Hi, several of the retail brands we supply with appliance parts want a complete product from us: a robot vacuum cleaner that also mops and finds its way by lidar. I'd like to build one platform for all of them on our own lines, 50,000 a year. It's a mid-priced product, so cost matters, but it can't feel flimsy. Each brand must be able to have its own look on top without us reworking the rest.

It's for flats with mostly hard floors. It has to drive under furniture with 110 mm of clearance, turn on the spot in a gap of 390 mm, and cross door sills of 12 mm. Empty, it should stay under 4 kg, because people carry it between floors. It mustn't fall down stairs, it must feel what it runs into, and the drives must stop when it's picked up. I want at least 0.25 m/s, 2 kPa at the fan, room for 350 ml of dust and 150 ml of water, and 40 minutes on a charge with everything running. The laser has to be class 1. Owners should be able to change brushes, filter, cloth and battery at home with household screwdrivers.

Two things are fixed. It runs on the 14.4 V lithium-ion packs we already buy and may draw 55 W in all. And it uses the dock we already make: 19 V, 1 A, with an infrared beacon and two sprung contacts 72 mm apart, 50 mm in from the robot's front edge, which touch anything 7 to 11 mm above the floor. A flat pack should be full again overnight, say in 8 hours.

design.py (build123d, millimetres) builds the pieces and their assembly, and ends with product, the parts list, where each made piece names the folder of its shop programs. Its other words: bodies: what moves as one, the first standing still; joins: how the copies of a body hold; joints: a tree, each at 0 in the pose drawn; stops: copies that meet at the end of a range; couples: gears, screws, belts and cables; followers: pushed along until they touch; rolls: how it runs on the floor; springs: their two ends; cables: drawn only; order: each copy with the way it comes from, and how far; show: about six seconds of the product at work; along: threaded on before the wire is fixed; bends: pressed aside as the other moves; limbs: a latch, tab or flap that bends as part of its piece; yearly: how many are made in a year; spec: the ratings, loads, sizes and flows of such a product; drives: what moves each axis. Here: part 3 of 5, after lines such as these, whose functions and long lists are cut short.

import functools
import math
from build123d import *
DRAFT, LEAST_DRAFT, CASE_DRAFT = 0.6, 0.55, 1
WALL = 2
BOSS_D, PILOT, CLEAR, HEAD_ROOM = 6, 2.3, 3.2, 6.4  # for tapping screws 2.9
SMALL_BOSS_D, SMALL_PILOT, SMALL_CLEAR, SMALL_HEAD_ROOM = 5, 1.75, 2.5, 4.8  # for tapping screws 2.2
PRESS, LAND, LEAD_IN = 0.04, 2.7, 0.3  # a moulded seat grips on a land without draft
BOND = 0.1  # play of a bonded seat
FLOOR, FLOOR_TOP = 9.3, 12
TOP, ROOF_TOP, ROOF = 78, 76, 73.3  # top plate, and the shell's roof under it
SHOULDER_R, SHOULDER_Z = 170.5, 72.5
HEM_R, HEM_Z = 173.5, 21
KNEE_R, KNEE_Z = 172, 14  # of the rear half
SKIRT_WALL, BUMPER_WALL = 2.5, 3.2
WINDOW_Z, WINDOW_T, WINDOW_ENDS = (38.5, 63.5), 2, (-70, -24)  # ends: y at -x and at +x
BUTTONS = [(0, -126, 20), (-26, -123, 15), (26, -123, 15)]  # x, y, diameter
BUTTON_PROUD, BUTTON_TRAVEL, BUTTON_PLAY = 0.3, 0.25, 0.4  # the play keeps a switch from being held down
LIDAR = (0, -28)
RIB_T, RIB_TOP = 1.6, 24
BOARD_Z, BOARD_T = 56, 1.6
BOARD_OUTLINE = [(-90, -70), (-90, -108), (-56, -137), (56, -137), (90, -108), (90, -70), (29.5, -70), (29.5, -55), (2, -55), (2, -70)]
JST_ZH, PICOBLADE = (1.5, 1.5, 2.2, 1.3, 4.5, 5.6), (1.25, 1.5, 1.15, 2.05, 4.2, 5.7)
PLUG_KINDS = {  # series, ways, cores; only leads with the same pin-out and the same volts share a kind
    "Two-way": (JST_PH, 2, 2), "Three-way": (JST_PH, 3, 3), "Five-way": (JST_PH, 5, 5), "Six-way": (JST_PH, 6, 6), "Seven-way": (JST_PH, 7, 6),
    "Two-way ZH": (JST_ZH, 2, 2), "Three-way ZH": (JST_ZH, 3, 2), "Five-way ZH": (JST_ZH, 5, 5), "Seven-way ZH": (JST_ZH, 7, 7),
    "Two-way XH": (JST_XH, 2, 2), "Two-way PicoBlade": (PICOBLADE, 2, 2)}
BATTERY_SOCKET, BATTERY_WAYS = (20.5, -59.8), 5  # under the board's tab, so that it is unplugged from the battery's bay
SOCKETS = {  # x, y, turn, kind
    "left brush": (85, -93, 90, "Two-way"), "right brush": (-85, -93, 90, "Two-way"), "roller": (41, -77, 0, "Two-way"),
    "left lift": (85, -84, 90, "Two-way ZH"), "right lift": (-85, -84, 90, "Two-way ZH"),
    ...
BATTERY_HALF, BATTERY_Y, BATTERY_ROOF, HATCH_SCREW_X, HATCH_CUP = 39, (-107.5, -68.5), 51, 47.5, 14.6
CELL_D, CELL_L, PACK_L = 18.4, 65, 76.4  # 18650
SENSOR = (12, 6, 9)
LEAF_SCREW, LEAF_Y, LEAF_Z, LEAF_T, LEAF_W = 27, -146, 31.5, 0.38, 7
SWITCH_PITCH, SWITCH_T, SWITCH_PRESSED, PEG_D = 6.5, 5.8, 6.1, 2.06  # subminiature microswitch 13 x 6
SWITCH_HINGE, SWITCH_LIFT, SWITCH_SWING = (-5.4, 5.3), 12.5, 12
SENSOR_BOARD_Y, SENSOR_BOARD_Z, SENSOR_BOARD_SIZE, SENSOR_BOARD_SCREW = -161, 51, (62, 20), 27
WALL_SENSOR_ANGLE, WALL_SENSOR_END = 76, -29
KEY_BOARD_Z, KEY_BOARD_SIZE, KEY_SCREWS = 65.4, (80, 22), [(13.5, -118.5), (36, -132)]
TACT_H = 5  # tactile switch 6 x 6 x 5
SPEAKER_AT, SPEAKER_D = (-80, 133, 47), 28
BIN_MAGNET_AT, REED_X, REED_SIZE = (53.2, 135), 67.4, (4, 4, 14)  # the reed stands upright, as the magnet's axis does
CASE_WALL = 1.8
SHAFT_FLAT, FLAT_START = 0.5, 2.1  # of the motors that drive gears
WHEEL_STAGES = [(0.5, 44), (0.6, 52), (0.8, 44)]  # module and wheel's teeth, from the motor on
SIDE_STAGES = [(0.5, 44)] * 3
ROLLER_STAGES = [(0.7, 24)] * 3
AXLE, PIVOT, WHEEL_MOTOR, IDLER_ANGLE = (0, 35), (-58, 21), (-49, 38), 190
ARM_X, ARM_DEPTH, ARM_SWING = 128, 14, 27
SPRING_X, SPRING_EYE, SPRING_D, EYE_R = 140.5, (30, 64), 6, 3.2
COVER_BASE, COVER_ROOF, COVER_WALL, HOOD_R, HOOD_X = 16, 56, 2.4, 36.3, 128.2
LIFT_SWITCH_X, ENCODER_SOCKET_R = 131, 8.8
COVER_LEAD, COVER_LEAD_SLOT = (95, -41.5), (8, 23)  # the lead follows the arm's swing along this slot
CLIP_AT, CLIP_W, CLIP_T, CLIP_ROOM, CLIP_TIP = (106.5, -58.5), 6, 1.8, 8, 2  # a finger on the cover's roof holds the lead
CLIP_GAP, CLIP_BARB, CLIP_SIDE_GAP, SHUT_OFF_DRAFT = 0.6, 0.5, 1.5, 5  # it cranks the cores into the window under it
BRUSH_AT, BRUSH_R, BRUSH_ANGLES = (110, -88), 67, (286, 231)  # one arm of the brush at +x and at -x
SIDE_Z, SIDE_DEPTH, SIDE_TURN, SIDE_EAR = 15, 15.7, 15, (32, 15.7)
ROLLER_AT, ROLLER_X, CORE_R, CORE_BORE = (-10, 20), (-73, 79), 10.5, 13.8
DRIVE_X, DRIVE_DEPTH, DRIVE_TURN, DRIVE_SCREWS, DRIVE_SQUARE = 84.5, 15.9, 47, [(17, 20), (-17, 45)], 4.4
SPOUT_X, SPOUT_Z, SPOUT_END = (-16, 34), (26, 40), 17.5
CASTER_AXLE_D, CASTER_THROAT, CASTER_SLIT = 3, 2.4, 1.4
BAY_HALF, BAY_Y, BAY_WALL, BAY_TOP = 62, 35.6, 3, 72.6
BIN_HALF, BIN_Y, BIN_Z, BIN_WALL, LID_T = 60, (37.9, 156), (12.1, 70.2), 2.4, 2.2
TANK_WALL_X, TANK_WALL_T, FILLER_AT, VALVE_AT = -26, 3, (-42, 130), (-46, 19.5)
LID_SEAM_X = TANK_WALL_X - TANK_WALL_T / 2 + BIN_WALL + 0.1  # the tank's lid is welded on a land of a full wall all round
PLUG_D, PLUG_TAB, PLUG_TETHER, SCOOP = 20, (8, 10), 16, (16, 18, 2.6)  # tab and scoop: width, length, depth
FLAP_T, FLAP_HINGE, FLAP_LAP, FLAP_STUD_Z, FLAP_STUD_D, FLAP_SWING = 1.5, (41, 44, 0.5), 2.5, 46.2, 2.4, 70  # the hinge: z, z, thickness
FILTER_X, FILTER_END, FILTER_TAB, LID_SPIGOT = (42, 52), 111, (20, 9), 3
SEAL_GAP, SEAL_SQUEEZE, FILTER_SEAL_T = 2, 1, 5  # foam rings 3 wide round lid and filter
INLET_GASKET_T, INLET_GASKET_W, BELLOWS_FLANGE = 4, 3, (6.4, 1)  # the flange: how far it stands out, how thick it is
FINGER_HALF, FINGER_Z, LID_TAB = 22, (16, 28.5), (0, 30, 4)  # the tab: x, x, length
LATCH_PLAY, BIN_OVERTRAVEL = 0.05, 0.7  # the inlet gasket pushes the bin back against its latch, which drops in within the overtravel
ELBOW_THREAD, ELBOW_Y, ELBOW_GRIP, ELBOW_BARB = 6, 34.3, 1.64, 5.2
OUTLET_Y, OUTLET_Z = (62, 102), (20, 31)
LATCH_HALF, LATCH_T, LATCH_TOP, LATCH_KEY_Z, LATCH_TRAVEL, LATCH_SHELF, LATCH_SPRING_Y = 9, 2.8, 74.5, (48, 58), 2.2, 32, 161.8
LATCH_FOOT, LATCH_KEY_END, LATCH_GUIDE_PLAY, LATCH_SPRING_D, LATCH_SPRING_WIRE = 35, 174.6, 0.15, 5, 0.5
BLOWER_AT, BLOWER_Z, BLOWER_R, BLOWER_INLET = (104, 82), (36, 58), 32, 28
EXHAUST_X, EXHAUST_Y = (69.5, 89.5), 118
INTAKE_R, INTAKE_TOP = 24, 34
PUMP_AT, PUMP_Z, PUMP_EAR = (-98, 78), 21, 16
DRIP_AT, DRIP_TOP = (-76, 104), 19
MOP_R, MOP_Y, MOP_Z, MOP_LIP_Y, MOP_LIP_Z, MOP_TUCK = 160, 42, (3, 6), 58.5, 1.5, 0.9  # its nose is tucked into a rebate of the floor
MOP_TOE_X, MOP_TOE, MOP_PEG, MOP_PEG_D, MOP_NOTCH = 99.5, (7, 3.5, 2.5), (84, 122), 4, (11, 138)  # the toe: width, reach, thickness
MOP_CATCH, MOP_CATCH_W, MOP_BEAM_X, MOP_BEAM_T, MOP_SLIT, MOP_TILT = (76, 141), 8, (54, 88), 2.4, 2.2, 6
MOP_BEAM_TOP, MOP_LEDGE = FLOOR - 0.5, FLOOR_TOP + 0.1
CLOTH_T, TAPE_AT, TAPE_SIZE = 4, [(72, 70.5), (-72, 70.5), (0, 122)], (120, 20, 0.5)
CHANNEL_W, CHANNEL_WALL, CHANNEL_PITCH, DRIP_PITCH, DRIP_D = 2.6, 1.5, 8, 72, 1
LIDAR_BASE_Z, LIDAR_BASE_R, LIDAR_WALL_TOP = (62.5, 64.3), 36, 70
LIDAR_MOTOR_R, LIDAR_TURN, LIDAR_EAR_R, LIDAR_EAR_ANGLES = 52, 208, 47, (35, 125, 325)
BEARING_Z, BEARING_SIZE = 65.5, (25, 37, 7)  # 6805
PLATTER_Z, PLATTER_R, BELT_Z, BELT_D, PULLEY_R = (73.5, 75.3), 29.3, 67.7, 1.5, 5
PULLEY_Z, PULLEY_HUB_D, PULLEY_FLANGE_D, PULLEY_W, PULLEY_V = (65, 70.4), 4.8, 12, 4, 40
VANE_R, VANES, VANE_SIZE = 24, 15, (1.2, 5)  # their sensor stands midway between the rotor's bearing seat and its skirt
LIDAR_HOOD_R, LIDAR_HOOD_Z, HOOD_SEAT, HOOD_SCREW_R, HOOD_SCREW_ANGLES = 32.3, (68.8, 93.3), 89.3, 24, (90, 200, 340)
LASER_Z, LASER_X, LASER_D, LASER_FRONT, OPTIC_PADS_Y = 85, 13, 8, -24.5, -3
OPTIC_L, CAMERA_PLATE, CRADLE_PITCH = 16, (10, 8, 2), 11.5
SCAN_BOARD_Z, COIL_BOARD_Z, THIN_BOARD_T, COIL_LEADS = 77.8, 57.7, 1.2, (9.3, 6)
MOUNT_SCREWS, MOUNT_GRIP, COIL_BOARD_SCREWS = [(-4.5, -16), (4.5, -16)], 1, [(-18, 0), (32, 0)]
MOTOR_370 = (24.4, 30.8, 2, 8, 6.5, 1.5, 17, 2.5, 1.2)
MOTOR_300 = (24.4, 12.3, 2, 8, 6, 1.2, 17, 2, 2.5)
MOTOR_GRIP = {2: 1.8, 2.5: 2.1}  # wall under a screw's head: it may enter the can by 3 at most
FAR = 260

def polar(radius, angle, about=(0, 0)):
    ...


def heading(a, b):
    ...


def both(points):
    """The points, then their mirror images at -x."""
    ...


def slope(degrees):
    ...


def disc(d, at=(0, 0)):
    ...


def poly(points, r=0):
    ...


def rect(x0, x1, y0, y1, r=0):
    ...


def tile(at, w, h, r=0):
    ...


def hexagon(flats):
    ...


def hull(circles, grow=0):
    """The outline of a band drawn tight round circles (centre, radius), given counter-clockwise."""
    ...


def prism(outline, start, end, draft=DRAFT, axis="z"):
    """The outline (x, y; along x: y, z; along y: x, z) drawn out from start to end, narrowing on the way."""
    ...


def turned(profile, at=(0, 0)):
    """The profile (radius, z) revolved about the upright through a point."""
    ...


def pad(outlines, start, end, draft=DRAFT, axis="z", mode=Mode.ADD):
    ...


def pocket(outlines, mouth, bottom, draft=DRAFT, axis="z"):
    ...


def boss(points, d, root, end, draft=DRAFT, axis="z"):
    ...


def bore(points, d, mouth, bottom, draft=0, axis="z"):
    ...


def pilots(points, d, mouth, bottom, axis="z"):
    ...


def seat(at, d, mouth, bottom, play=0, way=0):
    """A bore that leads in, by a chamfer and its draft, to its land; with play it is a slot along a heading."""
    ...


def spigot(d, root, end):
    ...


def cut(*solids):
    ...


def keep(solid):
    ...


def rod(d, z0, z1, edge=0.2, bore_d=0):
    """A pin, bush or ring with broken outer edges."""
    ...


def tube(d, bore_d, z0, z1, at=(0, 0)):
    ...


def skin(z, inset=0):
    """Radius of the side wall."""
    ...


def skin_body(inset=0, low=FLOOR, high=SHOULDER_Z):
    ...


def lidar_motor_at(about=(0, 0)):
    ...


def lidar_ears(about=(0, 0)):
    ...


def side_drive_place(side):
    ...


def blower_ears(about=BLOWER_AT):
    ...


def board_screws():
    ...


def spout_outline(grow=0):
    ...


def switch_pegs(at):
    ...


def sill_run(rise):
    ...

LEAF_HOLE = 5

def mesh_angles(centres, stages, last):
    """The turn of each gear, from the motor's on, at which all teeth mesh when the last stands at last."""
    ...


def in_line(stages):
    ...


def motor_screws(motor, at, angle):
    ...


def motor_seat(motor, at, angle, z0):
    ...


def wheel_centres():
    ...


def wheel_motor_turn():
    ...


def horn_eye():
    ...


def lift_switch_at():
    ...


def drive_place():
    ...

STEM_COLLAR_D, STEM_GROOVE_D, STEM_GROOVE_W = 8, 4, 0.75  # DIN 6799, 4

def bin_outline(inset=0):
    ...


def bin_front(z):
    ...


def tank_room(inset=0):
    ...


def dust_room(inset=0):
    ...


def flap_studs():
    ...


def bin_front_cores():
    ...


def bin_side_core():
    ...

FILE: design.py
@functools.cache
def make_bin():
    low, high = BIN_Z
    x0, x1 = FILTER_X
    floor = low + BIN_WALL
    with BuildPart() as tub:
        pad(bin_outline(), high, low, LEAST_DRAFT)
        pocket([tank_room(), dust_room()], high, floor, LEAST_DRAFT)
        # the filter slides down between ribs; behind it lies the clean side
        pad(rect(x0 - 2.4, BIN_HALF - 1.4, FILTER_END, FILTER_END + 2.2), floor, high - LID_SPIGOT, LEAST_DRAFT)
        for x in (x0 - 1.05, x1 + 1.05):
            pad([tile((x, BIN_Y[0] + BIN_WALL + 2.2), 2.1, 6.4), tile((x, FILTER_END - 1.7), 2.1, 6)], floor, high - 8, LEAST_DRAFT)
        pad(disc(8.4, BIN_MAGNET_AT) - disc(6.1, BIN_MAGNET_AT), floor, floor + 3, 0)
        cut(*bin_front_cores(), bin_side_core())
    return tub.part


FLAP_Y = bin_front(FLAP_STUD_Z) + BIN_WALL


@functools.cache
def make_inlet_flap():
    """It hangs inside the inlet on two pull-through studs, and presses lightly on the drafted wall; the air bends it open at its thin strip."""
    x0, x1 = SPOUT_X[0] - FLAP_LAP, SPOUT_X[1] + FLAP_LAP
    low, high, thin = FLAP_HINGE
    with BuildPart() as flap:
        pad(rect(x0, x1, SPOUT_Z[0] - FLAP_LAP, FLAP_STUD_Z + FLAP_LAP, 2), FLAP_Y, FLAP_Y + FLAP_T, 0, "y")
        pocket(rect(x0, x1, low, high), FLAP_Y + FLAP_T, FLAP_Y + thin, 0, "y")
        boss(flap_studs(), FLAP_STUD_D, FLAP_Y, FLAP_Y - BIN_WALL, 0, "y")
        boss(flap_studs(), FLAP_STUD_D + 1, FLAP_Y - BIN_WALL, FLAP_Y - BIN_WALL - 0.8, 30, "y")
    return flap.part


@functools.cache
def make_bin_lid():
    high = BIN_Z[1]
    with BuildPart() as lid:
        pad((bin_outline() & rect(LID_SEAM_X + 0.1, FAR, 0, FAR)) + rect(*LID_TAB[:2], BIN_Y[0] - LID_TAB[2], BIN_Y[0] + 2, 1), high, high + LID_T)  # with a tab to lift it by
        pad(dust_room(SEAL_GAP), high, high - LID_SPIGOT, LEAST_DRAFT)
        pocket(dust_room(SEAL_GAP + 1.4), high - LID_SPIGOT, high)
        # ribs over the filter and the end wall shut off the clean side
        x, y = sum(FILTER_X) / 2, FILTER_END + 1.1
        pad([rect(x - 0.8, x + 0.8, BIN_Y[0] + BIN_WALL + SEAL_GAP + 0.5, y + 0.8), rect(x, BIN_HALF - BIN_WALL - SEAL_GAP - 0.5, y - 0.8, y + 0.8)], high, high - LID_SPIGOT, LEAST_DRAFT)
    return lid.part


def foam_ring(outline, thick):
    """It fills the gap round outline(SEAL_GAP), and is squeezed by a third."""
    with BuildPart() as ring:
        with BuildSketch():
            add(outline(-SEAL_SQUEEZE))
            add(outline(SEAL_GAP), mode=Mode.SUBTRACT)
        extrude(amount=thick)
    return ring.part


@functools.cache
def make_lid_seal():
    return foam_ring(dust_room, LID_SPIGOT)


@functools.cache
def make_inlet_gasket():
    """On the bin's front; it seals on the bay's wall, round the bellows' flange. Soft sponge, 15 kPa at a third's squeeze: 9 N on the latch."""
    with BuildPart() as gasket:
        with BuildSketch():
            add(spout_outline(WALL + BELLOWS_FLANGE[0] + 0.4 + INLET_GASKET_W))
            add(spout_outline(WALL + BELLOWS_FLANGE[0] + 0.4), mode=Mode.SUBTRACT)
        extrude(amount=INLET_GASKET_T)
    return gasket.part


def plug_plan(grow=0, at=(0, 0)):
    """The tank plug's flange, with its tether and the pad of its stud behind it."""
    x, y = at
    return disc(PLUG_D + 2 * grow, at) + rect(x - 1.5 - grow, x + 1.5 + grow, y, y + PLUG_TETHER) + disc(6.4 + 2 * grow, (x, y + PLUG_TETHER))


@functools.cache
def make_tank_lid():
    high, (x, y), (width, length, depth) = BIN_Z[1], FILLER_AT, SCOOP
    scoop = (x, y - PLUG_D / 2 - 0.5 - length / 2)
    with BuildPart() as lid:
        pad(bin_outline() & rect(-FAR, LID_SEAM_X - 0.1, 0, FAR), high, high + LID_T)
        pad(tank_room(0.05), high, high - 2, LEAST_DRAFT)
        pocket(tank_room(1.4), high - 2, high)
        pad(plug_plan(1.8, FILLER_AT), high, high - 1.7, 0)
        pad(tile(scoop, width + 3.4, length + 3.4, 5.7), high, high - depth - 1.7)
        pocket(plug_plan(0.2, FILLER_AT) + rect(x - PLUG_TAB[0] / 2 - 0.5, x + PLUG_TAB[0] / 2 + 0.5, scoop[1], y), high + LID_T, high, 0)
        pocket(tile(scoop, width, length, 4), high + LID_T, high - depth)  # a fingertip gets under the plug's tab here
        bore([FILLER_AT], 15, high, high - 2)
        bore([(x, y + PLUG_TETHER)], 3, high, high - 2)
    return lid.part


@functools.cache
def make_tank_plug():
    """It is lifted by its tab and stays on its tether; the pinhole lets air in as the pump draws."""
    width, length = PLUG_TAB
    with BuildPart() as plug:
        pad(plug_plan() + rect(-width / 2, width / 2, -PLUG_D / 2 - length, 0, 3), 0, 1.6, 0)
        add(turned([(7.75, 0), (7.75, -1.8), (8.1, -2.3), (7.2, -4), (6, -4), (6, 0)]))
        add(turned([(0, 0), (1.65, 0), (1.65, -1.8), (2.2, -1.8), (1, -4), (0, -4)], (0, PLUG_TETHER)))
        bore([(0, 0)], 0.8, 1.6, 0)
    return plug.part


@functools.cache
def make_tank_valve():
    """A bought grommet along z whose slit closes when the bin leaves the elbow's nozzle."""
    with BuildPart() as valve:
        add(turned([(2.1, 0), (4.8, 0), (4.8, 0.7), (3.75, 0.7), (3.75, BIN_WALL + 0.8), (4.2, BIN_WALL + 0.8), (3.4, 4.6), (2.6, 6.5), (1.7, 6.5), (1.7, 1)]))
    return valve.part


def filter_slot(inset=0):
    """In y, z: between the bin's floor, its drafted walls and the lid's rib."""
    low, high = BIN_Z[0] + BIN_WALL + inset, BIN_Z[1] - LID_SPIGOT - inset
    front, rear = ([(bin_front(z) + BIN_WALL + inset, z) for z in (high, low)], [(FILTER_END + (z - low) * slope(LEAST_DRAFT) - inset, z) for z in (low, high)])
    return poly(front + rear, 1)


def filter_outline(inset=0):
    return filter_slot(SEAL_GAP + inset)


@functools.cache
def make_filter_seal():
    return foam_ring(filter_slot, FILTER_SEAL_T)


def filter_pocket():
    return prism(filter_outline(1.6), FILTER_X[1] - 0.1, FILTER_X[0] + 1.3, DRAFT, "x")


@functools.cache
def make_filter_frame():
    x0, x1 = FILTER_X[0] + 0.1, FILTER_X[1] - 0.1
    with BuildPart() as frame:
        pad(filter_outline(), x1, x0, DRAFT, "x")
        cut(filter_pocket())
        pocket(filter_outline(4), x0, x1, 0, "x")
        # the pull tab lies on the dirty side; the clean side has no room for it, so the filter goes in one way only
        pad(tile(((BIN_Y[0] + BIN_WALL + FILTER_END) / 2, BIN_Z[1] - LID_SPIGOT - SEAL_GAP - 1.2), FILTER_TAB[0], 1.6), x0, x0 - FILTER_TAB[1], DRAFT, "x")
    return frame.part


@functools.cache
def make_filter_mesh():
    with BuildPart() as mesh:
        pad(filter_outline(1.8), FILTER_X[0] + 1.3, FILTER_X[0] + 1.6, 0, "x")
    return mesh.part


@functools.cache
def make_filter_pleats():
    """Potted in the frame with hot melt, all round."""
    y0, y1, folds = BIN_Y[0] + BIN_WALL + SEAL_GAP + 1.4, FILTER_END - SEAL_GAP - 0.6, 28
    path = [((FILTER_X[0] + 1.6, FILTER_X[1] - 1.6)[k % 2], y0 + (y1 - y0) * k / folds) for k in range(folds + 1)]
    with BuildPart() as pleats:
        pad(poly(path + [(x + 1.2, y) for x, y in path[::-1]]), *BIN_Z, 0)
        keep(filter_pocket())
    return pleats.part


def fascia_body(inset):
    low, high = FLOOR_TOP + 0.2, BIN_Z[1] + LID_T
    side = turned([(0, low), (KNEE_R - 1.6 - inset, low), (KNEE_R - inset, KNEE_Z), (HEM_R - inset, HEM_Z), (skin(high, inset), high), (0, high)])
    return side & prism(rect(inset - BAY_HALF, BAY_HALF - inset, low + inset, high - inset), BIN_Y[1] - 1.5, 180, DRAFT, "y")


@functools.cache
def make_fascia():
    y = BIN_Y[1]
    within, guide = skin_body(1), y + LATCH_PLAY + LATCH_T + LATCH_GUIDE_PLAY
    with BuildPart() as fascia:
        add(fascia_body(0))
        cut(fascia_body(1.8))
        # guides for the latch and a shelf for its spring
        for x in (-LATCH_HALF - 1, LATCH_HALF + 1):
            add(prism(rect(x - 0.9, x + 0.9, LATCH_SHELF - 1, BIN_Z[1] + 0.5), 173, y - 1.5, DRAFT, "y") & within)
        for x in (1.2 - LATCH_HALF, LATCH_HALF - 1.2):
            add(prism(rect(x - 2.1, x + 2.1, BIN_Z[1] - 6, BIN_Z[1] + 0.5), 173, guide, DRAFT, "y") & within)
        cage, top = LATCH_SPRING_D / 2 + 1.3, LATCH_KEY_Z[0] - LATCH_TRAVEL - 0.4
        for x, end in ((-cage, guide), (0, LATCH_SPRING_Y + LATCH_SPRING_D / 2 + 0.3), (cage, guide)):  # these guide the latch's foot and cage its spring
            add(prism(rect(x - 0.9, x + 0.9, LATCH_SHELF - 1, top), 173, end, DRAFT, "y") & within)
        add(prism(rect(-LATCH_HALF - 1, LATCH_HALF + 1, LATCH_SHELF - 1.8, LATCH_SHELF + 0.1), 173, y - 1.5, DRAFT, "y") & within)
        pocket(rect(-LATCH_HALF + 0.6, LATCH_HALF - 0.6, LATCH_KEY_Z[0] - LATCH_TRAVEL, LATCH_KEY_Z[1], 0.5), 166, 180, 0, "y")
        pocket(rect(-FINGER_HALF, FINGER_HALF, *FINGER_Z, 4), 165, 180, 0, "y")  # fingers hook in here while the thumb works the latch
        pocket(rect(-6.3, 6.3, y - 2, y + LATCH_T + 0.6), BIN_Z[1] - 1, TOP, 0)
        pocket(bin_outline(), BIN_Z[1], FLOOR, LEAST_DRAFT)
        pocket(bin_outline(), BIN_Z[1], TOP, 0)
    return fascia.part


@functools.cache
def make_latch():
    y0 = BIN_Y[1] + LATCH_PLAY
    y1 = y0 + LATCH_T
    key_half = LATCH_HALF - 0.9
    with BuildPart() as latch:
        pad(rect(0.2 - LATCH_HALF, LATCH_HALF - 0.2, LATCH_FOOT, BIN_Z[1] - 0.5), y0, y1, 0, "y")
        pad(poly([(y0, BIN_Z[1] - 1), (y1, BIN_Z[1] - 1), (y1, LATCH_TOP), (y1 - 0.6, LATCH_TOP), (y0, LATCH_TOP - 2)]), -6, 6, 0, "x")  # hook with its lead-in
        pad(rect(-key_half, key_half, LATCH_KEY_Z[0] - 0.1, LATCH_KEY_Z[1] + 0.1, 1), y1, LATCH_KEY_END, DRAFT, "y")
        pocket(rect(1.8 - key_half, key_half - 1.8, LATCH_KEY_Z[0] + 1.7, LATCH_KEY_Z[1] - 1.7), y0, LATCH_KEY_END - 1.8, DRAFT, "y")
    return latch.part


def intake_outline(inset=0):
    x, y = BLOWER_AT
    return disc(2 * (INTAKE_R - inset), BLOWER_AT) + rect(BAY_HALF + BAY_WALL - 2 * inset, x, y - INTAKE_R + inset, y + INTAKE_R - inset)


@functools.cache
def make_intake_duct():
    with BuildPart() as duct:
        pad(intake_outline(), FLOOR_TOP, INTAKE_TOP)
        pad(rect(BAY_HALF + 0.25, BAY_HALF + BAY_WALL + 1, OUTLET_Y[0] - 1.95, OUTLET_Y[1] + 1.95), INTAKE_TOP - WALL, INTAKE_TOP + 3.5)  # closes the bay's notch
        pocket(intake_outline(WALL), FLOOR_TOP, INTAKE_TOP - WALL)
        bore([BLOWER_AT], BLOWER_INLET + 2, INTAKE_TOP, INTAKE_TOP - WALL)
    return duct.part


GASKET_SIZE, GASKET_BORDER, GASKET_T = (54, 22), 4.5, 3.5


@functools.cache
def make_outlet_gasket():
    with BuildPart() as gasket:
        with BuildSketch():
            RectangleRounded(*GASKET_SIZE, 3)
            RectangleRounded(GASKET_SIZE[0] - 3 * GASKET_BORDER, GASKET_SIZE[1] - 2 * GASKET_BORDER, 2, mode=Mode.SUBTRACT)
        extrude(amount=GASKET_T)
    return gasket.part


def exhaust_outline(grow=0):
    return rect(EXHAUST_X[0] - grow, EXHAUST_X[1] + grow, BLOWER_Z[0] - grow, BLOWER_Z[1] + grow, 0.5 + grow)


@functools.cache
def make_exhaust_duct():
    with BuildPart() as duct:
        pad(exhaust_outline(2), EXHAUST_Y - 4, 170, 0, "y")
        pocket(exhaust_outline(-0.3), EXHAUST_Y - 4, 170, 0, "y")
        keep(skin_body(SKIRT_WALL + 0.1))
    return duct.part


@functools.cache
def make_foam(width, length, thick):
    with BuildPart() as foam:
        with BuildSketch():
            RectangleRounded(width, length, 1)
        extrude(amount=thick)
    return foam.part


def mop_outline(inset=0, front=MOP_Y):
    face = (disc(2 * (MOP_R - inset)) & rect(-FAR, FAR, front, FAR)).faces()[0]
    return face.fillet_2d(12 - inset, face.vertices())


def mop_notch():
    """For the chassis' tail skids."""
    return rect(-MOP_NOTCH[0], MOP_NOTCH[0], MOP_NOTCH[1], FAR, 4)


def mop_beams():
    """Each catch stands on a beam that bends forward when the tab at its end is pressed."""
    (x0, x1), y = MOP_BEAM_X, MOP_CATCH[1]
    return [poly([(side * x, y + dy) for x, dy in ((x0 - 2, -MOP_BEAM_T), (x1, -MOP_BEAM_T), (x1, 4), (x1 - 3.5, 4), (x1 - 3.5, 0), (x0 - 2, 0))][::side]) for side in (1, -1)]


def mop_body():
    """The plan, drawn down from the nose's top."""
    x, y = MOP_BEAM_X[0], MOP_CATCH[1] - MOP_BEAM_T - MOP_SLIT
    return prism(mop_outline() - [mop_notch(), rect(x, FAR, y, FAR), rect(-FAR, -x, y, FAR)] + mop_beams(), FLOOR + MOP_TUCK, MOP_LIP_Z)


def channels(width):
    """From under the nozzle the water forks twice, so that its way to each of the four holes is equally long."""
    x, y = DRIP_AT
    rows = [y - k * CHANNEL_PITCH for k in range(3)]
    runs = [(x, 0, rows[0], rows[0]), (0, 0, rows[1], rows[0]), (-DRIP_PITCH, DRIP_PITCH, rows[1], rows[1])]
    for fork in (-DRIP_PITCH, DRIP_PITCH):
        runs += [(fork, fork, rows[2], rows[1]), (fork - DRIP_PITCH / 2, fork + DRIP_PITCH / 2, rows[2], rows[2])]
    return disc(width + 2, DRIP_AT) + [rect(x0 - width / 2, x1 + width / 2, y0 - width / 2, y1 + width / 2) for x0, x1, y0, y1 in runs]


def drip_holes():
    return [((k - 1.5) * DRIP_PITCH, DRIP_AT[1] - 2 * CHANNEL_PITCH) for k in range(4)]


def mop_hooks():
    """Two toes that hook over the chassis' floor in front, and two square catches behind."""
    (width, reach, thick), ledge, y, top = MOP_TOE, MOP_LEDGE, MOP_CATCH[1], FLOOR + MOP_TUCK
    toe = [(MOP_Y, top), (MOP_Y, ledge), (MOP_Y - reach + 1, ledge), (MOP_Y - reach, ledge + 0.6), (MOP_Y - reach + 0.1, ledge + thick), (MOP_Y + thick - 0.1, ledge + thick), (MOP_Y + thick, top)]
    catch = [*[(y + (z - top) * slope(DRAFT), z) for z in (MOP_BEAM_TOP, ledge)], (y + 0.8, ledge), (y + 0.75, ledge + 0.6), (y - 0.8, ledge + 3.4), (y - MOP_BEAM_T + 0.3, ledge + 3.4),
             (y - MOP_BEAM_T + 0.1, MOP_BEAM_TOP)]
    return [prism(poly(side), x - w, x + w, 0, "x") & prism(tile((x, side[0][0]), w, 20), side[0][1], ledge + 4)
            for side, at, w in ((toe, MOP_TOE_X, width), (catch, MOP_CATCH[0], MOP_CATCH_W)) for x in (at, -at)]


@functools.cache
def make_mop_plate():
    low, high = MOP_Z
    top, heel, rear = FLOOR + MOP_TUCK, MOP_Y + sill_run(FLOOR - MOP_LIP_Z), MOP_CATCH[1] - MOP_BEAM_T - MOP_SLIT - 2
    section = [(MOP_Y - 1, top), (MOP_Y - 1, FLOOR), (MOP_Y, FLOOR), (heel, MOP_LIP_Z), (MOP_LIP_Y, MOP_LIP_Z), (MOP_LIP_Y + 0.1, low), (FAR, low), (FAR, high),
               (heel - 2, high), (MOP_Y + 4, FLOOR), (MOP_Y + 3.9, top)]
    with BuildPart() as plate:
        # the nose is a ramp that leads sills under the cloth's edge
        add(mop_body() & prism(poly(section), -FAR, FAR, 0, "x"))
        add([mop_body() & prism(beam, high, MOP_BEAM_TOP, 0) for beam in mop_beams()])
        inside = rect(-FAR, FAR, 0, rear - RIB_T)
        pad((mop_outline(4, heel) & rect(-FAR, FAR, 0, rear)) - (mop_outline(4 + RIB_T, heel + RIB_T) & inside), high, FLOOR)
        pad(channels(CHANNEL_W + 2 * CHANNEL_WALL) - channels(CHANNEL_W), high, FLOOR)
        bore(drip_holes(), DRIP_D, high, low)
        pocket([tile(at, TAPE_SIZE[0] + 0.6, TAPE_SIZE[1] + 0.6) for at in TAPE_AT], low, low + 2 * TAPE_SIZE[2], 0)
        r = MOP_PEG_D / 2
        add([turned([(0, high), (r + 0.1, high), (r, FLOOR), (r, FLOOR_TOP), (r - 1, FLOOR_TOP + 2), (0, FLOOR_TOP + 2)], at) for at in both([MOP_PEG])])
        add(mop_hooks())
    return plate.part


@functools.cache
def make_mop_cloth():
    """It is drawn free, 1 into its plate: the robot's weight squeezes its pile by so much against the floor."""
    face = (mop_outline(-1, MOP_LIP_Y + 0.5) - mop_notch()).faces()[0]
    with BuildPart() as cloth:
        pad(face.fillet_2d(4, face.vertices().sort_by(Axis.Y)[-2:]), 0, CLOTH_T, 0)
    return cloth.part


# ================================================================ lidar; about its own axis
def lidar_outline(inset=0):
    return hull([((0, 0), LIDAR_BASE_R), (lidar_motor_at(), 15)], -inset)


@functools.cache
def make_lidar_base():
    low, high = LIDAR_BASE_Z
    with BuildPart() as base:
        pad(lidar_outline(), low, LIDAR_WALL_TOP, CASE_DRAFT)
        pad([hull([(polar(math.hypot(*at) - 8, heading((0, 0), at)), 4), (at, 4)]) for at in lidar_ears()], low, high, 0)
        pocket(lidar_outline(1.7), LIDAR_WALL_TOP, high, CASE_DRAFT)
        boss([(0, 0)], BEARING_SIZE[0] + 2.6, high, BEARING_Z, 3)
        spigot(BEARING_SIZE[0] - 2 * BOND, BEARING_Z, BEARING_Z + BEARING_SIZE[2] - 0.2)
        bore([(0, 0)], 21.5, BEARING_Z + BEARING_SIZE[2], high, DRAFT)
        bore([(0, 0)], 8, high, low)
        bore(both([(COIL_LEADS[0], 0)]), 1.2, high, low)
        bore(lidar_ears(), CLEAR, high, low)
        boss(COIL_BOARD_SCREWS, SMALL_BOSS_D, low, COIL_BOARD_Z + THIN_BOARD_T)
        pilots(COIL_BOARD_SCREWS, SMALL_PILOT, COIL_BOARD_Z, high)
        pocket(tile((VANE_R, 0), 6.4, 4.4), high, low, 0)
        motor_seat(MOTOR_300, lidar_motor_at(), LIDAR_TURN, low)
    return base.part


def hood_screws():
    return [polar(HOOD_SCREW_R, angle) for angle in HOOD_SCREW_ANGLES]


@functools.cache
def make_lidar_rotor():
    low, high = PLATTER_Z
    ring, shoulder = BEARING_SIZE[1] / 2 + BOND, BEARING_Z + BEARING_SIZE[2]
    flange = BELT_Z - BELT_D / 2 - 0.1
    with BuildPart() as rotor:
        add(turned([(3, high), (PLATTER_R - 0.13, high), (PLATTER_R + 0.01, flange), (PLATTER_R + 2, flange), (PLATTER_R + 2, BEARING_Z), (PLATTER_R - 1.6, BEARING_Z), (PLATTER_R - 1.7, low),
                    (ring + 1.8, low), (ring + 1.7, BEARING_Z + 0.5), (ring + 0.3, BEARING_Z + 0.5), (ring + 0.06, BEARING_Z + 1), (ring, shoulder - LAND), (ring, shoulder), (ring - 1.4, shoulder), (ring - 1.5, low),
                    (4.55, low), (4.45, BEARING_Z), (3.1, BEARING_Z)]))
        with PolarLocations(VANE_R, VANES - 1, 360 / VANES, 360 - 360 / VANES):
            pad(tile((0, 0), *VANE_SIZE), low, BEARING_Z + 1.5)
        pad(rect(VANE_R - VANE_SIZE[0] / 2, VANE_R + VANE_SIZE[0] / 2, 0, VANE_SIZE[1] / 2), low, BEARING_Z + 1.5)  # the half vane marks zero; its leading edge keeps the pitch
        boss(hood_screws(), SMALL_BOSS_D + 0.2, high, HOOD_SEAT)
        pilots(hood_screws(), SMALL_PILOT, HOOD_SEAT, high)
        boss(MOUNT_SCREWS, SMALL_BOSS_D, high, SCAN_BOARD_Z)
        pilots(MOUNT_SCREWS, SMALL_PILOT, SCAN_BOARD_Z, low)
        boss(both([(14, 18)]), 3, high, SCAN_BOARD_Z)
        bore(both([(COIL_LEADS[1], 0)]), 1.2, high, low)
    return rotor.part


def hood_cores():
    return [prism(disc(LASER_D + 1, at), LASER_FRONT + 2, -FAR, 0, "y") for at in both([(LASER_X, LASER_Z)])]


@functools.cache
def make_lidar_hood():
    low, high = LIDAR_HOOD_Z
    r = LIDAR_HOOD_R
    with BuildPart() as hood:
        add(turned([(0, high), (r - 1.5, high), (r - 0.3, high - 1.2), (r, low), (r - 1.6, low), (r - 1.9, high - 1.6), (0, high - 1.6)]))
        boss(hood_screws(), SMALL_HEAD_ROOM + 2.6, high - 1, HOOD_SEAT)
        bore(hood_screws(), SMALL_HEAD_ROOM, high, HOOD_SEAT + 1.5)
        bore(hood_screws(), SMALL_CLEAR, high, HOOD_SEAT)
        cut(*hood_cores())
    return hood.part


@functools.cache
def make_laser_mount():
    """Each barrel lies in two cradles against a stop; the camera's end plate stands on a shelf, which levels its line."""
    low, rear, under = SCAN_BOARD_Z + THIN_BOARD_T, LASER_FRONT + OPTIC_L, LASER_Z - CAMERA_PLATE[1] / 2
    front, back = rear - CRADLE_PITCH - 2, rear + CAMERA_PLATE[2]
    with BuildPart() as mount:
        pad(rect(-LASER_X - 5.6, LASER_X + 5.6, front - 0.2, rear - 2.5, 1) + rect(-LASER_X - 5.6, 5.6 - LASER_X, front + 2, rear + 1.8) + rect(LASER_X - 5.6, LASER_X + 5.6, front + 2, back + 1.8), low, low + 1.4, 0)
        pad([tile(at, 10.8, 2) for at in both([(LASER_X, front + 1), (LASER_X, rear - 1.1)])], low + 1.4, LASER_Z)
        bore(both([(LASER_X, LASER_Z)]), LASER_D + 0.05, front - 1, rear, axis="y")
        pad([tile((-LASER_X, rear + 0.8), 6, 1.6), tile((LASER_X, back + 0.8), 10, 1.6)], low + 1.4, under + 2, 0)
        pad(rect(LASER_X - 5, LASER_X + 5, rear - 0.2, back), low + 1.4, under, 0)
        bore(MOUNT_SCREWS, SMALL_HEAD_ROOM, low + 1.4, low + MOUNT_GRIP)
        bore(MOUNT_SCREWS, SMALL_CLEAR, low, low + 1.4)
    return mount.part


def pulley_groove(reach):
    """The V in which the belt wedges, out to a radius."""
    root = PULLEY_R - BELT_D / 2 - 0.25
    halves = [(r, BELT_D / 2 / math.cos(math.radians(PULLEY_V / 2)) + (r - PULLEY_R) * slope(PULLEY_V / 2)) for r in (root, reach)]
    return turned([(r, BELT_Z - half) for r, half in halves] + [(r, BELT_Z + half) for r, half in halves[::-1]])


@functools.cache
def make_lidar_pulley():
    low, high = PULLEY_Z
    with BuildPart() as pulley:
        boss([(0, 0)], PULLEY_FLANGE_D, BELT_Z - PULLEY_W / 2, BELT_Z + PULLEY_W / 2, 0)
        for end in PULLEY_Z:
            boss([(0, 0)], PULLEY_HUB_D, BELT_Z, end)
        cut(pulley_groove(PULLEY_FLANGE_D / 2 + 1))
        seat((0, 0), MOTOR_300[2] - PRESS, low, high)
    return pulley.part


# ================================================================ boards
def board(outline, thick, holes, d):
    with BuildPart() as bare:
        pad(outline, 0, thick, 0)
        bore(holes, d, 0, thick)
    return bare.part


def make_main_board():
    return board(poly(BOARD_OUTLINE), BOARD_T, board_screws(), CLEAR)


def key_board_corners():
    (w, h), y = KEY_BOARD_SIZE, BUTTONS[0][1] + 1
    return [(-w / 2, y - h / 2), (w / 2, y - h / 2), (w / 2, y + h / 2), (-w / 2, y + h / 2)]


def make_key_board():
    return board(poly(key_board_corners()), BOARD_T, both(KEY_SCREWS), SMALL_CLEAR)


def make_sensor_board():
    return board(tile((0, 0), *SENSOR_BOARD_SIZE), BOARD_T, both([(SENSOR_BOARD_SCREW, 0)]), SMALL_CLEAR)


COIL_BOARD_OUTLINE = [(-22, -11), (50, -11), (50, 11), (-22, 11)]
SCAN_BOARD_OUTLINE = [(-18, -21), (18, -21), (18, -3), (25, 2), (25, 11), (16, 20), (-16, 20), (-25, 11), (-25, 2), (-18, -3)]


def make_coil_board():
    return board(poly(COIL_BOARD_OUTLINE), THIN_BOARD_T, COIL_BOARD_SCREWS, SMALL_CLEAR)


def make_scan_board():
    return board(poly(SCAN_BOARD_OUTLINE), THIN_BOARD_T, MOUNT_SCREWS, SMALL_CLEAR)


# ================================================================ bought parts
@functools.cache
def make_screw(d, length, head_d, head_h, tip):
    """Pan head with a cross recess; tip is the length of its point."""
    with BuildPart() as screw:
        add(turned([(0, -length), (d / 2 - min(tip, 0.4 * d), -length), (d / 2, tip - length), (d / 2, 0), (head_d / 2, 0), (head_d / 2, 0.55 * head_h), (0.32 * head_d, head_h), (0, head_h)]))
        pocket([tile((0, 0), d, d / 5), tile((0, 0), d / 5, d)], head_h, head_h / 2, 0)
    return screw.part


@functools.cache
def make_round(d, length, edge=0.2, bore_d=0):
    """Dowel pins, bushes, bearing rings, coils and magnets."""
    with BuildPart() as part:
        add(rod(d, 0, length, edge, bore_d))
    return part.part


@functools.cache
def make_motor(size, through=False):
    d, length, shaft, _, boss_d, boss_h, pitch, screw, tabs = size
    with BuildPart() as motor:
        add(turned([(0, boss_h), (boss_d / 2, boss_h), (boss_d / 2, 0), (d / 2 - 0.7, 0), (d / 2, -0.7), (d / 2, 2.5 - length), (d / 2 - 0.5, 2.5 - length), (d / 2 - 0.5, -length),
                    (boss_d / 2, -length), (boss_d / 2, -length - 1.2), (0, -length - 1.2)]))
        bore([(0, 0)], shaft + 0.04, boss_h, -length - 2 if through else 1 - length)
        bore(motor_screws(size, (0, 0), 0), screw, 0, -4)
        pad([tile(at, 0.4, 2.4) for at in both([(d / 3, 0)])], -length, -length - tabs, 0)  # terminals
    return motor.part


@functools.cache
def make_motor_shaft(size, through=False, flat=True):
    with BuildPart() as shaft:
        add(rod(size[2], -size[1] - 6 if through else 1.1 - size[1], size[3]))
        if flat:
            pocket(rect(size[2] / 2 - SHAFT_FLAT, 2, -2, 2), size[3], FLAT_START, 0)
    return shaft.part


@functools.cache
def make_encoder_board():
    z = -MOTOR_370[1] - 1.2
    with BuildPart() as encoder:
        boss([(0, 0)], 23, z, z - 1.2, 0)
        bore([(0, 0)], 4, z, z - 1.2)
        pad([tile(polar(8.6, angle), 2.4, 2.4) for angle in (0, 180)], z - 1.2, z - 3.6, 0)  # Hall sensors
        with PolarLocations(ENCODER_SOCKET_R, 1, 90 - wheel_motor_turn()):
            pad(tile((0, 0), 3.4, 9), z - 1.2, z - 5, 0)  # socket
    return encoder.part


@functools.cache
def make_switch_case():
    with BuildPart() as case:
        pad(rect(-6.4, 6.4, -1.5, 5), 0, SWITCH_T, 0)
        bore(switch_pegs((0, 0)), 2, 0, SWITCH_T)
        pad([rect(x - 0.25, x + 0.25, -5, -1.5) for x in (-5.08, 0, 5.08)], 2.3, 3.5, 0)  # terminals
        pocket(rect(-2.75, -0.25, 2.2, 5), 2.05, 3.75, 0)
        bore([SWITCH_HINGE], 1.3, 1.2, 4.6)
    return case.part


@functools.cache
def make_switch_lever():
    with BuildPart() as lever:
        boss([SWITCH_HINGE], 1.2, 1.3, 4.5, 0)
        with Locations(Location((*SWITCH_HINGE, 0), SWITCH_LIFT)):
            pad(rect(0, 10.8, -0.15, 0.15), 1.3, 4.5, 0)
        boss([(-1.5, SWITCH_T / 2)], 1.6, 4, 6.05, 0, "y")  # plunger
    return lever.part

@functools.cache
def make_tact_body():
    with BuildPart() as body:
        pad(tile((0, 0), 6, 6), 0, 3.5, 0)
        pad([tile(at, 1.6, 0.7) for at in both([(3.7, 2.25), (3.7, -2.25)])], 0, 0.3, 0)
        bore([(0, 0)], 3.7, 3.5, 3.2)
        bore([(0, 0)], 4.5, 3.2, 2.7 - BUTTON_TRAVEL)
    return body.part


@functools.cache
def make_tact_plunger():
    with BuildPart() as plunger:
        boss([(0, 0)], 4.3, 2.7, 3.2, 0)
        boss([(0, 0)], 3.5, 3.2, TACT_H, 0)
    return plunger.part


@functools.cache
def make_infrared_sensor():
    """An emitter and a receiver behind one face at z = 0, with a socket on the back."""
    with BuildPart() as sensor:
        pad(tile((0, 0), *SENSOR[:2]), 0, SENSOR[2] - 3, 0)
        pad(tile((0, 0), 7, 4), SENSOR[2] - 3, SENSOR[2], 0)
        bore(both([(2.8, 0)]), 3.4, 0, 1)
    return sensor.part


@functools.cache
def make_vane_sensor():
    with BuildPart() as fork:
        pad(tile((0, 0), 6, 4), 0, 11.3, 0)
        pocket(tile((0, 0), 2.4, 5), 11.3, 7.3, 0)
    return fork.part


@functools.cache
def make_optic(camera):
    """Laser module or lens with its line sensor; the front lies on z = 0."""
    with BuildPart() as optic:
        boss([(0, 0)], LASER_D, 0, -OPTIC_L, 0)
        bore([(0, 0)], 6 if camera else 3, 0, -1)
        if camera:
            pad(tile((0, 0), *CAMERA_PLATE[:2]), -OPTIC_L, -OPTIC_L - CAMERA_PLATE[2], 0)
    return optic.part


@functools.cache
def make_belt():
    large = PLATTER_R + BELT_D / 2
    path = hull([((0, 0), large), ((LIDAR_MOTOR_R, 0), PULLEY_R)]).outer_wire()
    with BuildPart() as belt:
        with BuildSketch(Plane(path @ 0, z_dir=path % 0)):
            Circle(BELT_D / 2)
        sweep(path=path)
    return belt.part


def scroll(inset=0):
    x, y = BLOWER_AT
    return disc(2 * (BLOWER_R + 1 - inset), (-1.5, -1.5)) + rect(EXHAUST_X[0] - x + inset, EXHAUST_X[1] - x - inset, -1.5, EXHAUST_Y - y + inset)


@functools.cache
def make_blower_scroll():
    high = BLOWER_Z[1] - BLOWER_Z[0]
    with BuildPart() as housing:
        pad(scroll(), 0, high, 0)
        pad([hull([(polar(BLOWER_R - 4, heading((0, 0), at)), 3.3), (at, 3.3)]) for at in blower_ears((0, 0))], 0, WALL, 0)
        bore(blower_ears((0, 0)), HEAD_ROOM, high, WALL)
        pocket(scroll(1.6), 1.6, high - 1.6, 0)
        bore([(0, 0)], BLOWER_INLET, 0, 1.6)
        bore([(0, 0)], 30, high, high - 1.6)
        bore(blower_ears((0, 0)), CLEAR, 0, WALL)
    return housing.part


@functools.cache
def make_blower_motor():
    """Steel plate with the bearing tube and stator under it and the driver's socket on top."""
    high = BLOWER_Z[1] - BLOWER_Z[0]
    with BuildPart() as motor:
        pad(poly([polar(22, 72 * k + 18) for k in range(5)], 3), high, high + 2.6, 0)
        boss([(0, 0)], 23, high, high - 8, 0)
        boss([(0, 0)], 9, high + 2.6, high + 4.5, 0)
        pad(tile((0, -13), 14, 6), high + 2.6, high + 7, 0)
        bore([(0, 0)], 3.04, high - 8, high + 3)
    return motor.part


@functools.cache
def make_impeller():
    high = BLOWER_Z[1] - BLOWER_Z[0]
    vane = poly([polar(14, 0), polar(20, 22), polar(26, 36), polar(26, 38), polar(20, 25), polar(14, 4)])
    with BuildPart() as impeller:
        add(turned([(0, 10.5), (26, 10.5), (26, 11.7), (13.5, 11.7), (13.5, high - 1), (12, high - 1), (12, high - 8.5), (1.5, high - 8.5), (1.5, high + 2.8), (0, high + 2.8)]))
        add(tube(52, BLOWER_INLET, 2.4, 3.4))
        with PolarLocations(0, 9):
            pad(vane, 3.4, 10.5, 0)
    return impeller.part


@functools.cache
def make_pump():
    """Peristaltic head with two ears and its motor on top; it draws from -y and feeds to +y."""
    with BuildPart() as pump:
        pad(hull([((-PUMP_EAR, 0), 3.4), ((PUMP_EAR, 0), 3.4)]), 0, WALL, 0)
        boss([(0, 0)], 24, -5, 10, 0)
        pad(disc(20) & tile((0, 0), 20, 15), 10, 35, 0)
        pad([tile(at, 0.4, 2.4) for at in both([(7, 0)])], 35, 37, 0)  # terminals
        boss([(-6, 5)], 3, 0, -18, 0, "y")
        boss([(6, 5)], 3, 0, 18, 0, "y")
        bore(both([(PUMP_EAR, 0)]), CLEAR, 0, WALL)
    return pump.part


@functools.cache
def make_water_elbow():
    """Its nozzle points along +y from the bay's wall at y = 0; the hose goes on at -x."""
    with BuildPart() as elbow:
        boss([(0, 0)], 9, -ELBOW_GRIP, -ELBOW_GRIP - 1.5, 0, "y")
        boss([(0, 0)], ELBOW_THREAD, 2.4, -ELBOW_BARB - 2.5, 0, "y")
        boss([(0, 0)], 3.9, 0, 11, 0, "y")
        boss([(-ELBOW_BARB, 0)], 3, 0, -9, 0, "x")
        bore([(0, 0)], 1.8, 11, -ELBOW_BARB - 1, axis="y")
        bore([(-ELBOW_BARB, 0)], 1.6, 0, -9, axis="x")
    return elbow.part


@functools.cache
def make_elbow_nut():
    with BuildPart() as nut:
        pad(hexagon(8) - disc(ELBOW_THREAD), 0, 2.2, 0, "y")
    return nut.part


@functools.cache
def make_caster_axle():
    with BuildPart() as axle:
        add(rod(CASTER_AXLE_D, 0, 20, 0.3))
        add(rod(CASTER_AXLE_D + 0.05, 17.4, 19.7, 0.02))  # knurl
    return axle.part


@functools.cache
def make_speaker():
    r = SPEAKER_D / 2
    with BuildPart() as speaker:
        add(turned([(r - 2, 0), (r, 0), (r, 1.1), (r - 2.3, 1.1), (11, 3.1), (6.75, 3.1), (6.75, 5), (0, 5), (0, 1), (5, 2), (r - 2, 0.6)]))
    return speaker.part


def pack_outline(grow=0):
    return hull([((x * CELL_D / 2, y * CELL_D / 2), CELL_D / 2) for x, y in ((-1, -1), (1, -1), (1, 1), (-1, 1))], grow)


@functools.cache
def make_pack_cells():
    """Four 18650 cells between nickel strips, with the protection board on one end."""
    with BuildPart() as cells:
        with GridLocations(CELL_D, CELL_D, 2, 2):
            add(rod(CELL_D - 0.1, 0, CELL_L, 0.4))
        pad([tile(at, 7, CELL_D + 7) for at in both([(CELL_D / 2, 0)])], 0, -0.3, 0)
        pad([tile((0, y), CELL_D + 7, 7) for y in (-CELL_D / 2, CELL_D / 2)], CELL_L, CELL_L + 4, 0)
        pad(pack_outline(-1), CELL_L + 4, CELL_L + 5.6, 0)
        pad(tile((0, 0), 24, 18), CELL_L + 5.6, PACK_L - 2.6, 0)
    return cells.part


@functools.cache
def make_pack_sleeve():
    with BuildPart() as sleeve:
        pad(pack_outline(0.4), -2.2, PACK_L - 2.2, 0)
        pocket(pack_outline(), -0.3, PACK_L - 2.6, 0)
        bore([(0, 0)], 12, -2.2, PACK_L)
    return sleeve.part


@functools.cache
def make_e_clip():
    # DIN 6799, 4
    with BuildPart() as clip:
        pad(disc(9) - disc(STEM_GROOVE_D) - poly([(0, 1.2), (-2.6, 5), (2.6, 5)]) - rect(-1.7, 1.7, 0, 5), 0, 0.7, 0)
    return clip.part


@functools.cache
def make_block(w, length, h):
    with BuildPart() as part:
        Box(w, length, h, align=(Align.CENTER, Align.CENTER, Align.MIN))
    return part.part


@functools.cache
def make_socket(ways, series):
    """Top entry; the slot in its wall takes the plug's key."""
    high = series[4]
    with BuildPart() as socket:
        pad(socket_outline(ways, series), 0, high, 0)
        pocket(plug_outline(ways, series), high, 1.2, 0)
    return socket.part


def socket_outline(ways, series, inset=0, grip=0):
    pitch, end, back, front = series[:4]
    half = (ways - 1) * pitch / 2 + end - inset + grip
    return rect(-half, half, inset - back, front - inset)


def plug_outline(ways, series, grip=0):
    key_half = (ways - 1) * series[0] / 2 - 0.5
    return socket_outline(ways, series, 0.5, grip) + rect(-key_half, key_half, 0, series[3])


@functools.cache
def make_plug(ways, series):
    high, top = series[4:]
    flange = min(high + 1, top - 1)
    with BuildPart() as plug:
        pad(plug_outline(ways, series, PRESS / 2), 1.2, flange, 0)
        pad(socket_outline(ways, series), flange, top, 0)
    return plug.part


@functools.cache
def make_coil_spring(d, wire, length):
    with BuildPart() as spring:
        add(tube(d, d - 2 * wire, 0, length))
    return spring.part


# ================================================================ places
SIDES = (1, -1)
FLIP = Rot(180, 0, 0)
LIDAR_PLACE = Pos(*LIDAR)
ROLLER_PLACE = Pos(0, *ROLLER_AT)
ARM_SPRING_WIRE = 0.7


def facing(at, way, x_dir=None):
    return Plane(origin=at, x_dir=x_dir, z_dir=way).location


def arm_place(side):
    return facing((side * ARM_X, 0, 0), (side, 0, 0), (0, side, 0))


def on_arm(side, at, z=0, angle=0):
    """A place in an arm's plane; the right arm is the left one's mirror image."""
    return arm_place(side) * Pos(side * at[0], at[1], z) * Rot(0, 0, angle if side > 0 else 180 - angle)


def arm_spring_ends(side):
    """The spring's coils lie between the two eyes that its hooks pass through."""
    along = heading(horn_eye(), SPRING_EYE)
    return [(side * SPRING_X, *polar(reach, along, at)) for at, reach in ((horn_eye(), EYE_R), (SPRING_EYE, -EYE_R - 0.1))]


def switch_place(side, at, z):
    """A microswitch that lies flat, its lever toward the front and its tip toward the robot's middle."""
    return Pos(side * at[0], at[1], z + SWITCH_T / 2) * (Rot(0, 0, 180) if side > 0 else FLIP) * Pos(0, 0, -SWITCH_T / 2)


def lift_switch_place(side):
    x, y = lift_switch_at()
    return Pos(side * x, y, COVER_ROOF + COVER_WALL + SWITCH_T / 2) * (FLIP if side > 0 else Rot(0, 0, 180)) * Pos(0, 0, -SWITCH_T / 2)


def leaf_place(side):
    return facing((side * (LEAF_SCREW - LEAF_HOLE), LEAF_Y, LEAF_Z), (0, -1, 0), (side, 0, 0))


def socket_places(kind):
    return [Pos(x, y, BOARD_Z + BOARD_T) * Rot(0, 0, turn) for x, y, turn, its_kind in SOCKETS.values() if its_kind == kind]


def brush_place(side):
    return Pos(side * BRUSH_AT[0], BRUSH_AT[1]) * Rot(0, 0, BRUSH_ANGLES[side < 0])


def on_side_drive(side, k, z):
    """Gear k of a side drive, counted from the motor, with its teeth in mesh."""
    centres = in_line(SIDE_STAGES)
    last = BRUSH_ANGLES[side < 0] - (270 - side * (90 - SIDE_TURN))
    return side_drive_place(side) * Pos(*centres[k], z) * Rot(0, 0, mesh_angles(centres, SIDE_STAGES, last)[k])


def on_wheel_drive(side, k, z):
    centres = wheel_centres()
    return on_arm(side, centres[k], z, mesh_angles(centres, WHEEL_STAGES, 0)[k])


def on_roller_drive(k, z):
    centres = in_line(ROLLER_STAGES)
    return drive_place() * Pos(*centres[k], z) * Rot(0, 0, mesh_angles(centres, ROLLER_STAGES, -DRIVE_TURN)[k])


def wheel_motor_place(side):
    return on_arm(side, WHEEL_MOTOR, 0, wheel_motor_turn())


def side_motor_place(side):
    return side_drive_place(side) * Pos(*in_line(SIDE_STAGES)[0], SIDE_DEPTH + CASE_WALL) * Rot(0, 0, 90) * FLIP


def screws_in(motor_place, size):
    """The two screws that go into a motor's face through a wall."""
    return [motor_place * Pos(*at, MOTOR_GRIP[size[7]]) for at in motor_screws(size, (0, 0), 0)]


ELBOW_PLACE = Pos(VALVE_AT[0], ELBOW_Y, VALVE_AT[1])
BATTERY_SOCKET_PLACE = Pos(*BATTERY_SOCKET, BOARD_Z) * FLIP
ROLLER_MOTOR_PLACE = drive_place() * Pos(*in_line(ROLLER_STAGES)[0]) * Rot(0, 0, 90)
LIDAR_MOTOR_PLACE = Pos(*lidar_motor_at(LIDAR), LIDAR_BASE_Z[0]) * Rot(0, 0, LIDAR_TURN)
BLOWER_PLACE = Pos(*BLOWER_AT, BLOWER_Z[0])
PACK_PLACE = facing((2.2 - PACK_L / 2, sum(BATTERY_Y) / 2, FLOOR_TOP + CELL_D + 0.4), (1, 0, 0), (0, 1, 0))
WALL_SENSOR_PLACE = Rot(0, 0, WALL_SENSOR_ANGLE - 90) * facing((skin(SENSOR_BOARD_Z, WINDOW_T) - 0.1, 0, SENSOR_BOARD_Z), (-1, 0, -(HEM_R - SHOULDER_R) / (SHOULDER_Z - HEM_Z)), (0, 1, 0))
SPEAKER_PLACE = facing(SPEAKER_AT, (0, -1, slope(DRAFT)), (1, 0, 0))
LATCH_SPRING_ENDS = [(0, LATCH_SPRING_Y, LATCH_SHELF), (0, LATCH_SPRING_Y, LATCH_KEY_Z[0] - 0.05)]


# ================================================================ leads
CORE_D, CORE_PITCH = 0.9, 1.25
WIRE_D, LOOM_Z, BOARD_GAP_Y = 1.2, 70, -68  # the leads run under the roof, and come up behind the main board
PLUG_BEND = 4.4  # room for a lead's bend over its plug
LEAD_BEND, LOOP_BEND = 3.3, 4.5  # radii in diameters: of a lead at rest, and of one that flexes
LOOP_X, LOOP_Z = 122, 68  # a wheel's service loop ends short of the arm's horn, and lies under the loom
BUMP_LEAD = (51, -140, 52)  # a bumper switch's lead comes up ahead of the main board
LIDAR_LEAD_Y = (-62, -71)  # the lidar's leads climb aslant, between the battery's bay and the lidar's base
ROLLER_LEAD_Z = 52.5  # the roller motor's lead stays under the lidar when the deck rises
HANDS = {1: "left", -1: "right"}


def xyz(place, *point):
    return tuple((place * Pos(*point)).position)


def lead(corners, finish="grey plastic", d=WIRE_D, bend=LEAD_BEND):
    """A lead along corners (x, y, z and, off the frame, its body), rounded at each."""
    points = [Vector(corner[:3]) for corner in corners]
    bodies = [(*corner[3:], "frame")[0] for corner in corners]
    ways = [(b - a).normalized() for a, b in zip(points, points[1:])]
    through = [(bodies[0], points[0], ways[0])]
    for body, point, before, after in zip(bodies[1:], points[1:], ways, ways[1:]):
        reach = bend * d * slope(before.get_angle(after) / 2)
        through += [(body, point - before * reach, before), (body, point + after * reach, after)]
    through.append((bodies[-1], points[-1], ways[-1]))
    return {"d": d, "finish": finish, "through": [[body, [round(v, 2) for v in point], [round(v, 3) for v in way]] for body, point, way in through]}


def into(socket, pin=0):
    """The last two corners: over a plug of the main board, and down into it. A spare way is the last one."""
    x, y, turn, kind = SOCKETS[socket]
    series, ways, cores = PLUG_KINDS[kind]
    at, top = polar((pin - (ways - cores) / 2) * series[0], turn, (x, y)), BOARD_Z + BOARD_T + series[-1]
    return [(*at, max(LOOM_Z, top + PLUG_BEND)), (*at, top)]


def pair(starts, shared, socket):
    """A red and a black wire, each from its own terminal, side by side along the shared corners; the fine plugs take AWG 28."""
    d = CORE_D if PLUG_KINDS[SOCKETS[socket][3]][0] in (JST_ZH, PICOBLADE) else WIRE_D
    return [lead([*start, *[(x + pin * 1.4, y + pin * 1.4, z, *body) for x, y, z, *body in shared], *into(socket, pin)], f"{colour} plastic", d)
            for start, pin, colour in zip(starts, (-0.5, 0.5), ("red", "black"))]


def ribbon(corners, socket=None, ways=3, across=(1, 0, 0), loop=(), d=CORE_D, bend=LEAD_BEND):
    """Cores side by side, along the corners and then round a loop of slack; they fan out to the pins of a plug of the main board."""
    ways, pitch = PLUG_KINDS[SOCKETS[socket][3]][2] if socket else ways, CORE_PITCH * d / CORE_D
    pins = [k - (ways - 1) / 2 for k in range(ways)]
    return [lead([(*(Vector(corner[:3]) + Vector(across) * pin * pitch), *corner[3:]) for corner in corners]
                 + [(x + pin * pitch, y + pin * pitch, z) for x, y, z in loop] + (into(socket, pin) if socket else []), f"{colour} plastic", d, bend)
            for pin, colour in zip(pins, ("red", "black", "yellow", "white", "blue", "green", "orange"))]


def terminals(place, size):
    return [xyz(place, x, 0, 0.9 - size[1] - size[8]) for x in (-size[0] / 3, size[0] / 3)]


def switch_tags(place):
    return [(x, y, z + 0.6) for x, y, z in (xyz(place, along, -4, SWITCH_T / 2) for along in (-5.08, 0))]


def risers(points, top=LOOM_Z):
    return [[point, (*point[:2], top)] for point in points]


def wheel_lead(side):
    """Six loose, finely stranded cores. From the encoder's socket they rise through the cover's slot into a service loop, which pays out
    as the arm drops, and come back along the roof under the clip; from there to the main board they lie still."""
    arm, lying = f"{HANDS[side]} arm", COVER_ROOF + COVER_WALL + CORE_D / 2
    x, y, z = ARM_X - MOTOR_370[1] - 4.3, WHEEL_MOTOR[0], WHEEL_MOTOR[1] + ENCODER_SOCKET_R + 1.7
    loop = [(x, y, z, arm), (x, y, z + 3, arm), (x, y + 4, LOOP_Z), (LOOP_X, CLIP_AT[1], LOOP_Z), (LOOP_X, CLIP_AT[1], lying)]
    edge, window, pressed = CLIP_W / 2, CLIP_W / 2 + CLIP_SIDE_GAP, lying + CLIP_GAP - CORE_D
    clipped = [(CLIP_AT[0] + along, CLIP_AT[1], high) for along, high in ((window, lying), (edge, pressed), (-edge, pressed), (-window, lying))]
    still = [(COVER_LEAD[0], CLIP_AT[1], lying), (86, -64, LOOM_Z)]
    return ribbon([(side * x, *rest) for x, *rest in loop + clipped + still], f"{HANDS[side]} wheel", across=(0, side, 0), bend=LOOP_BEND)
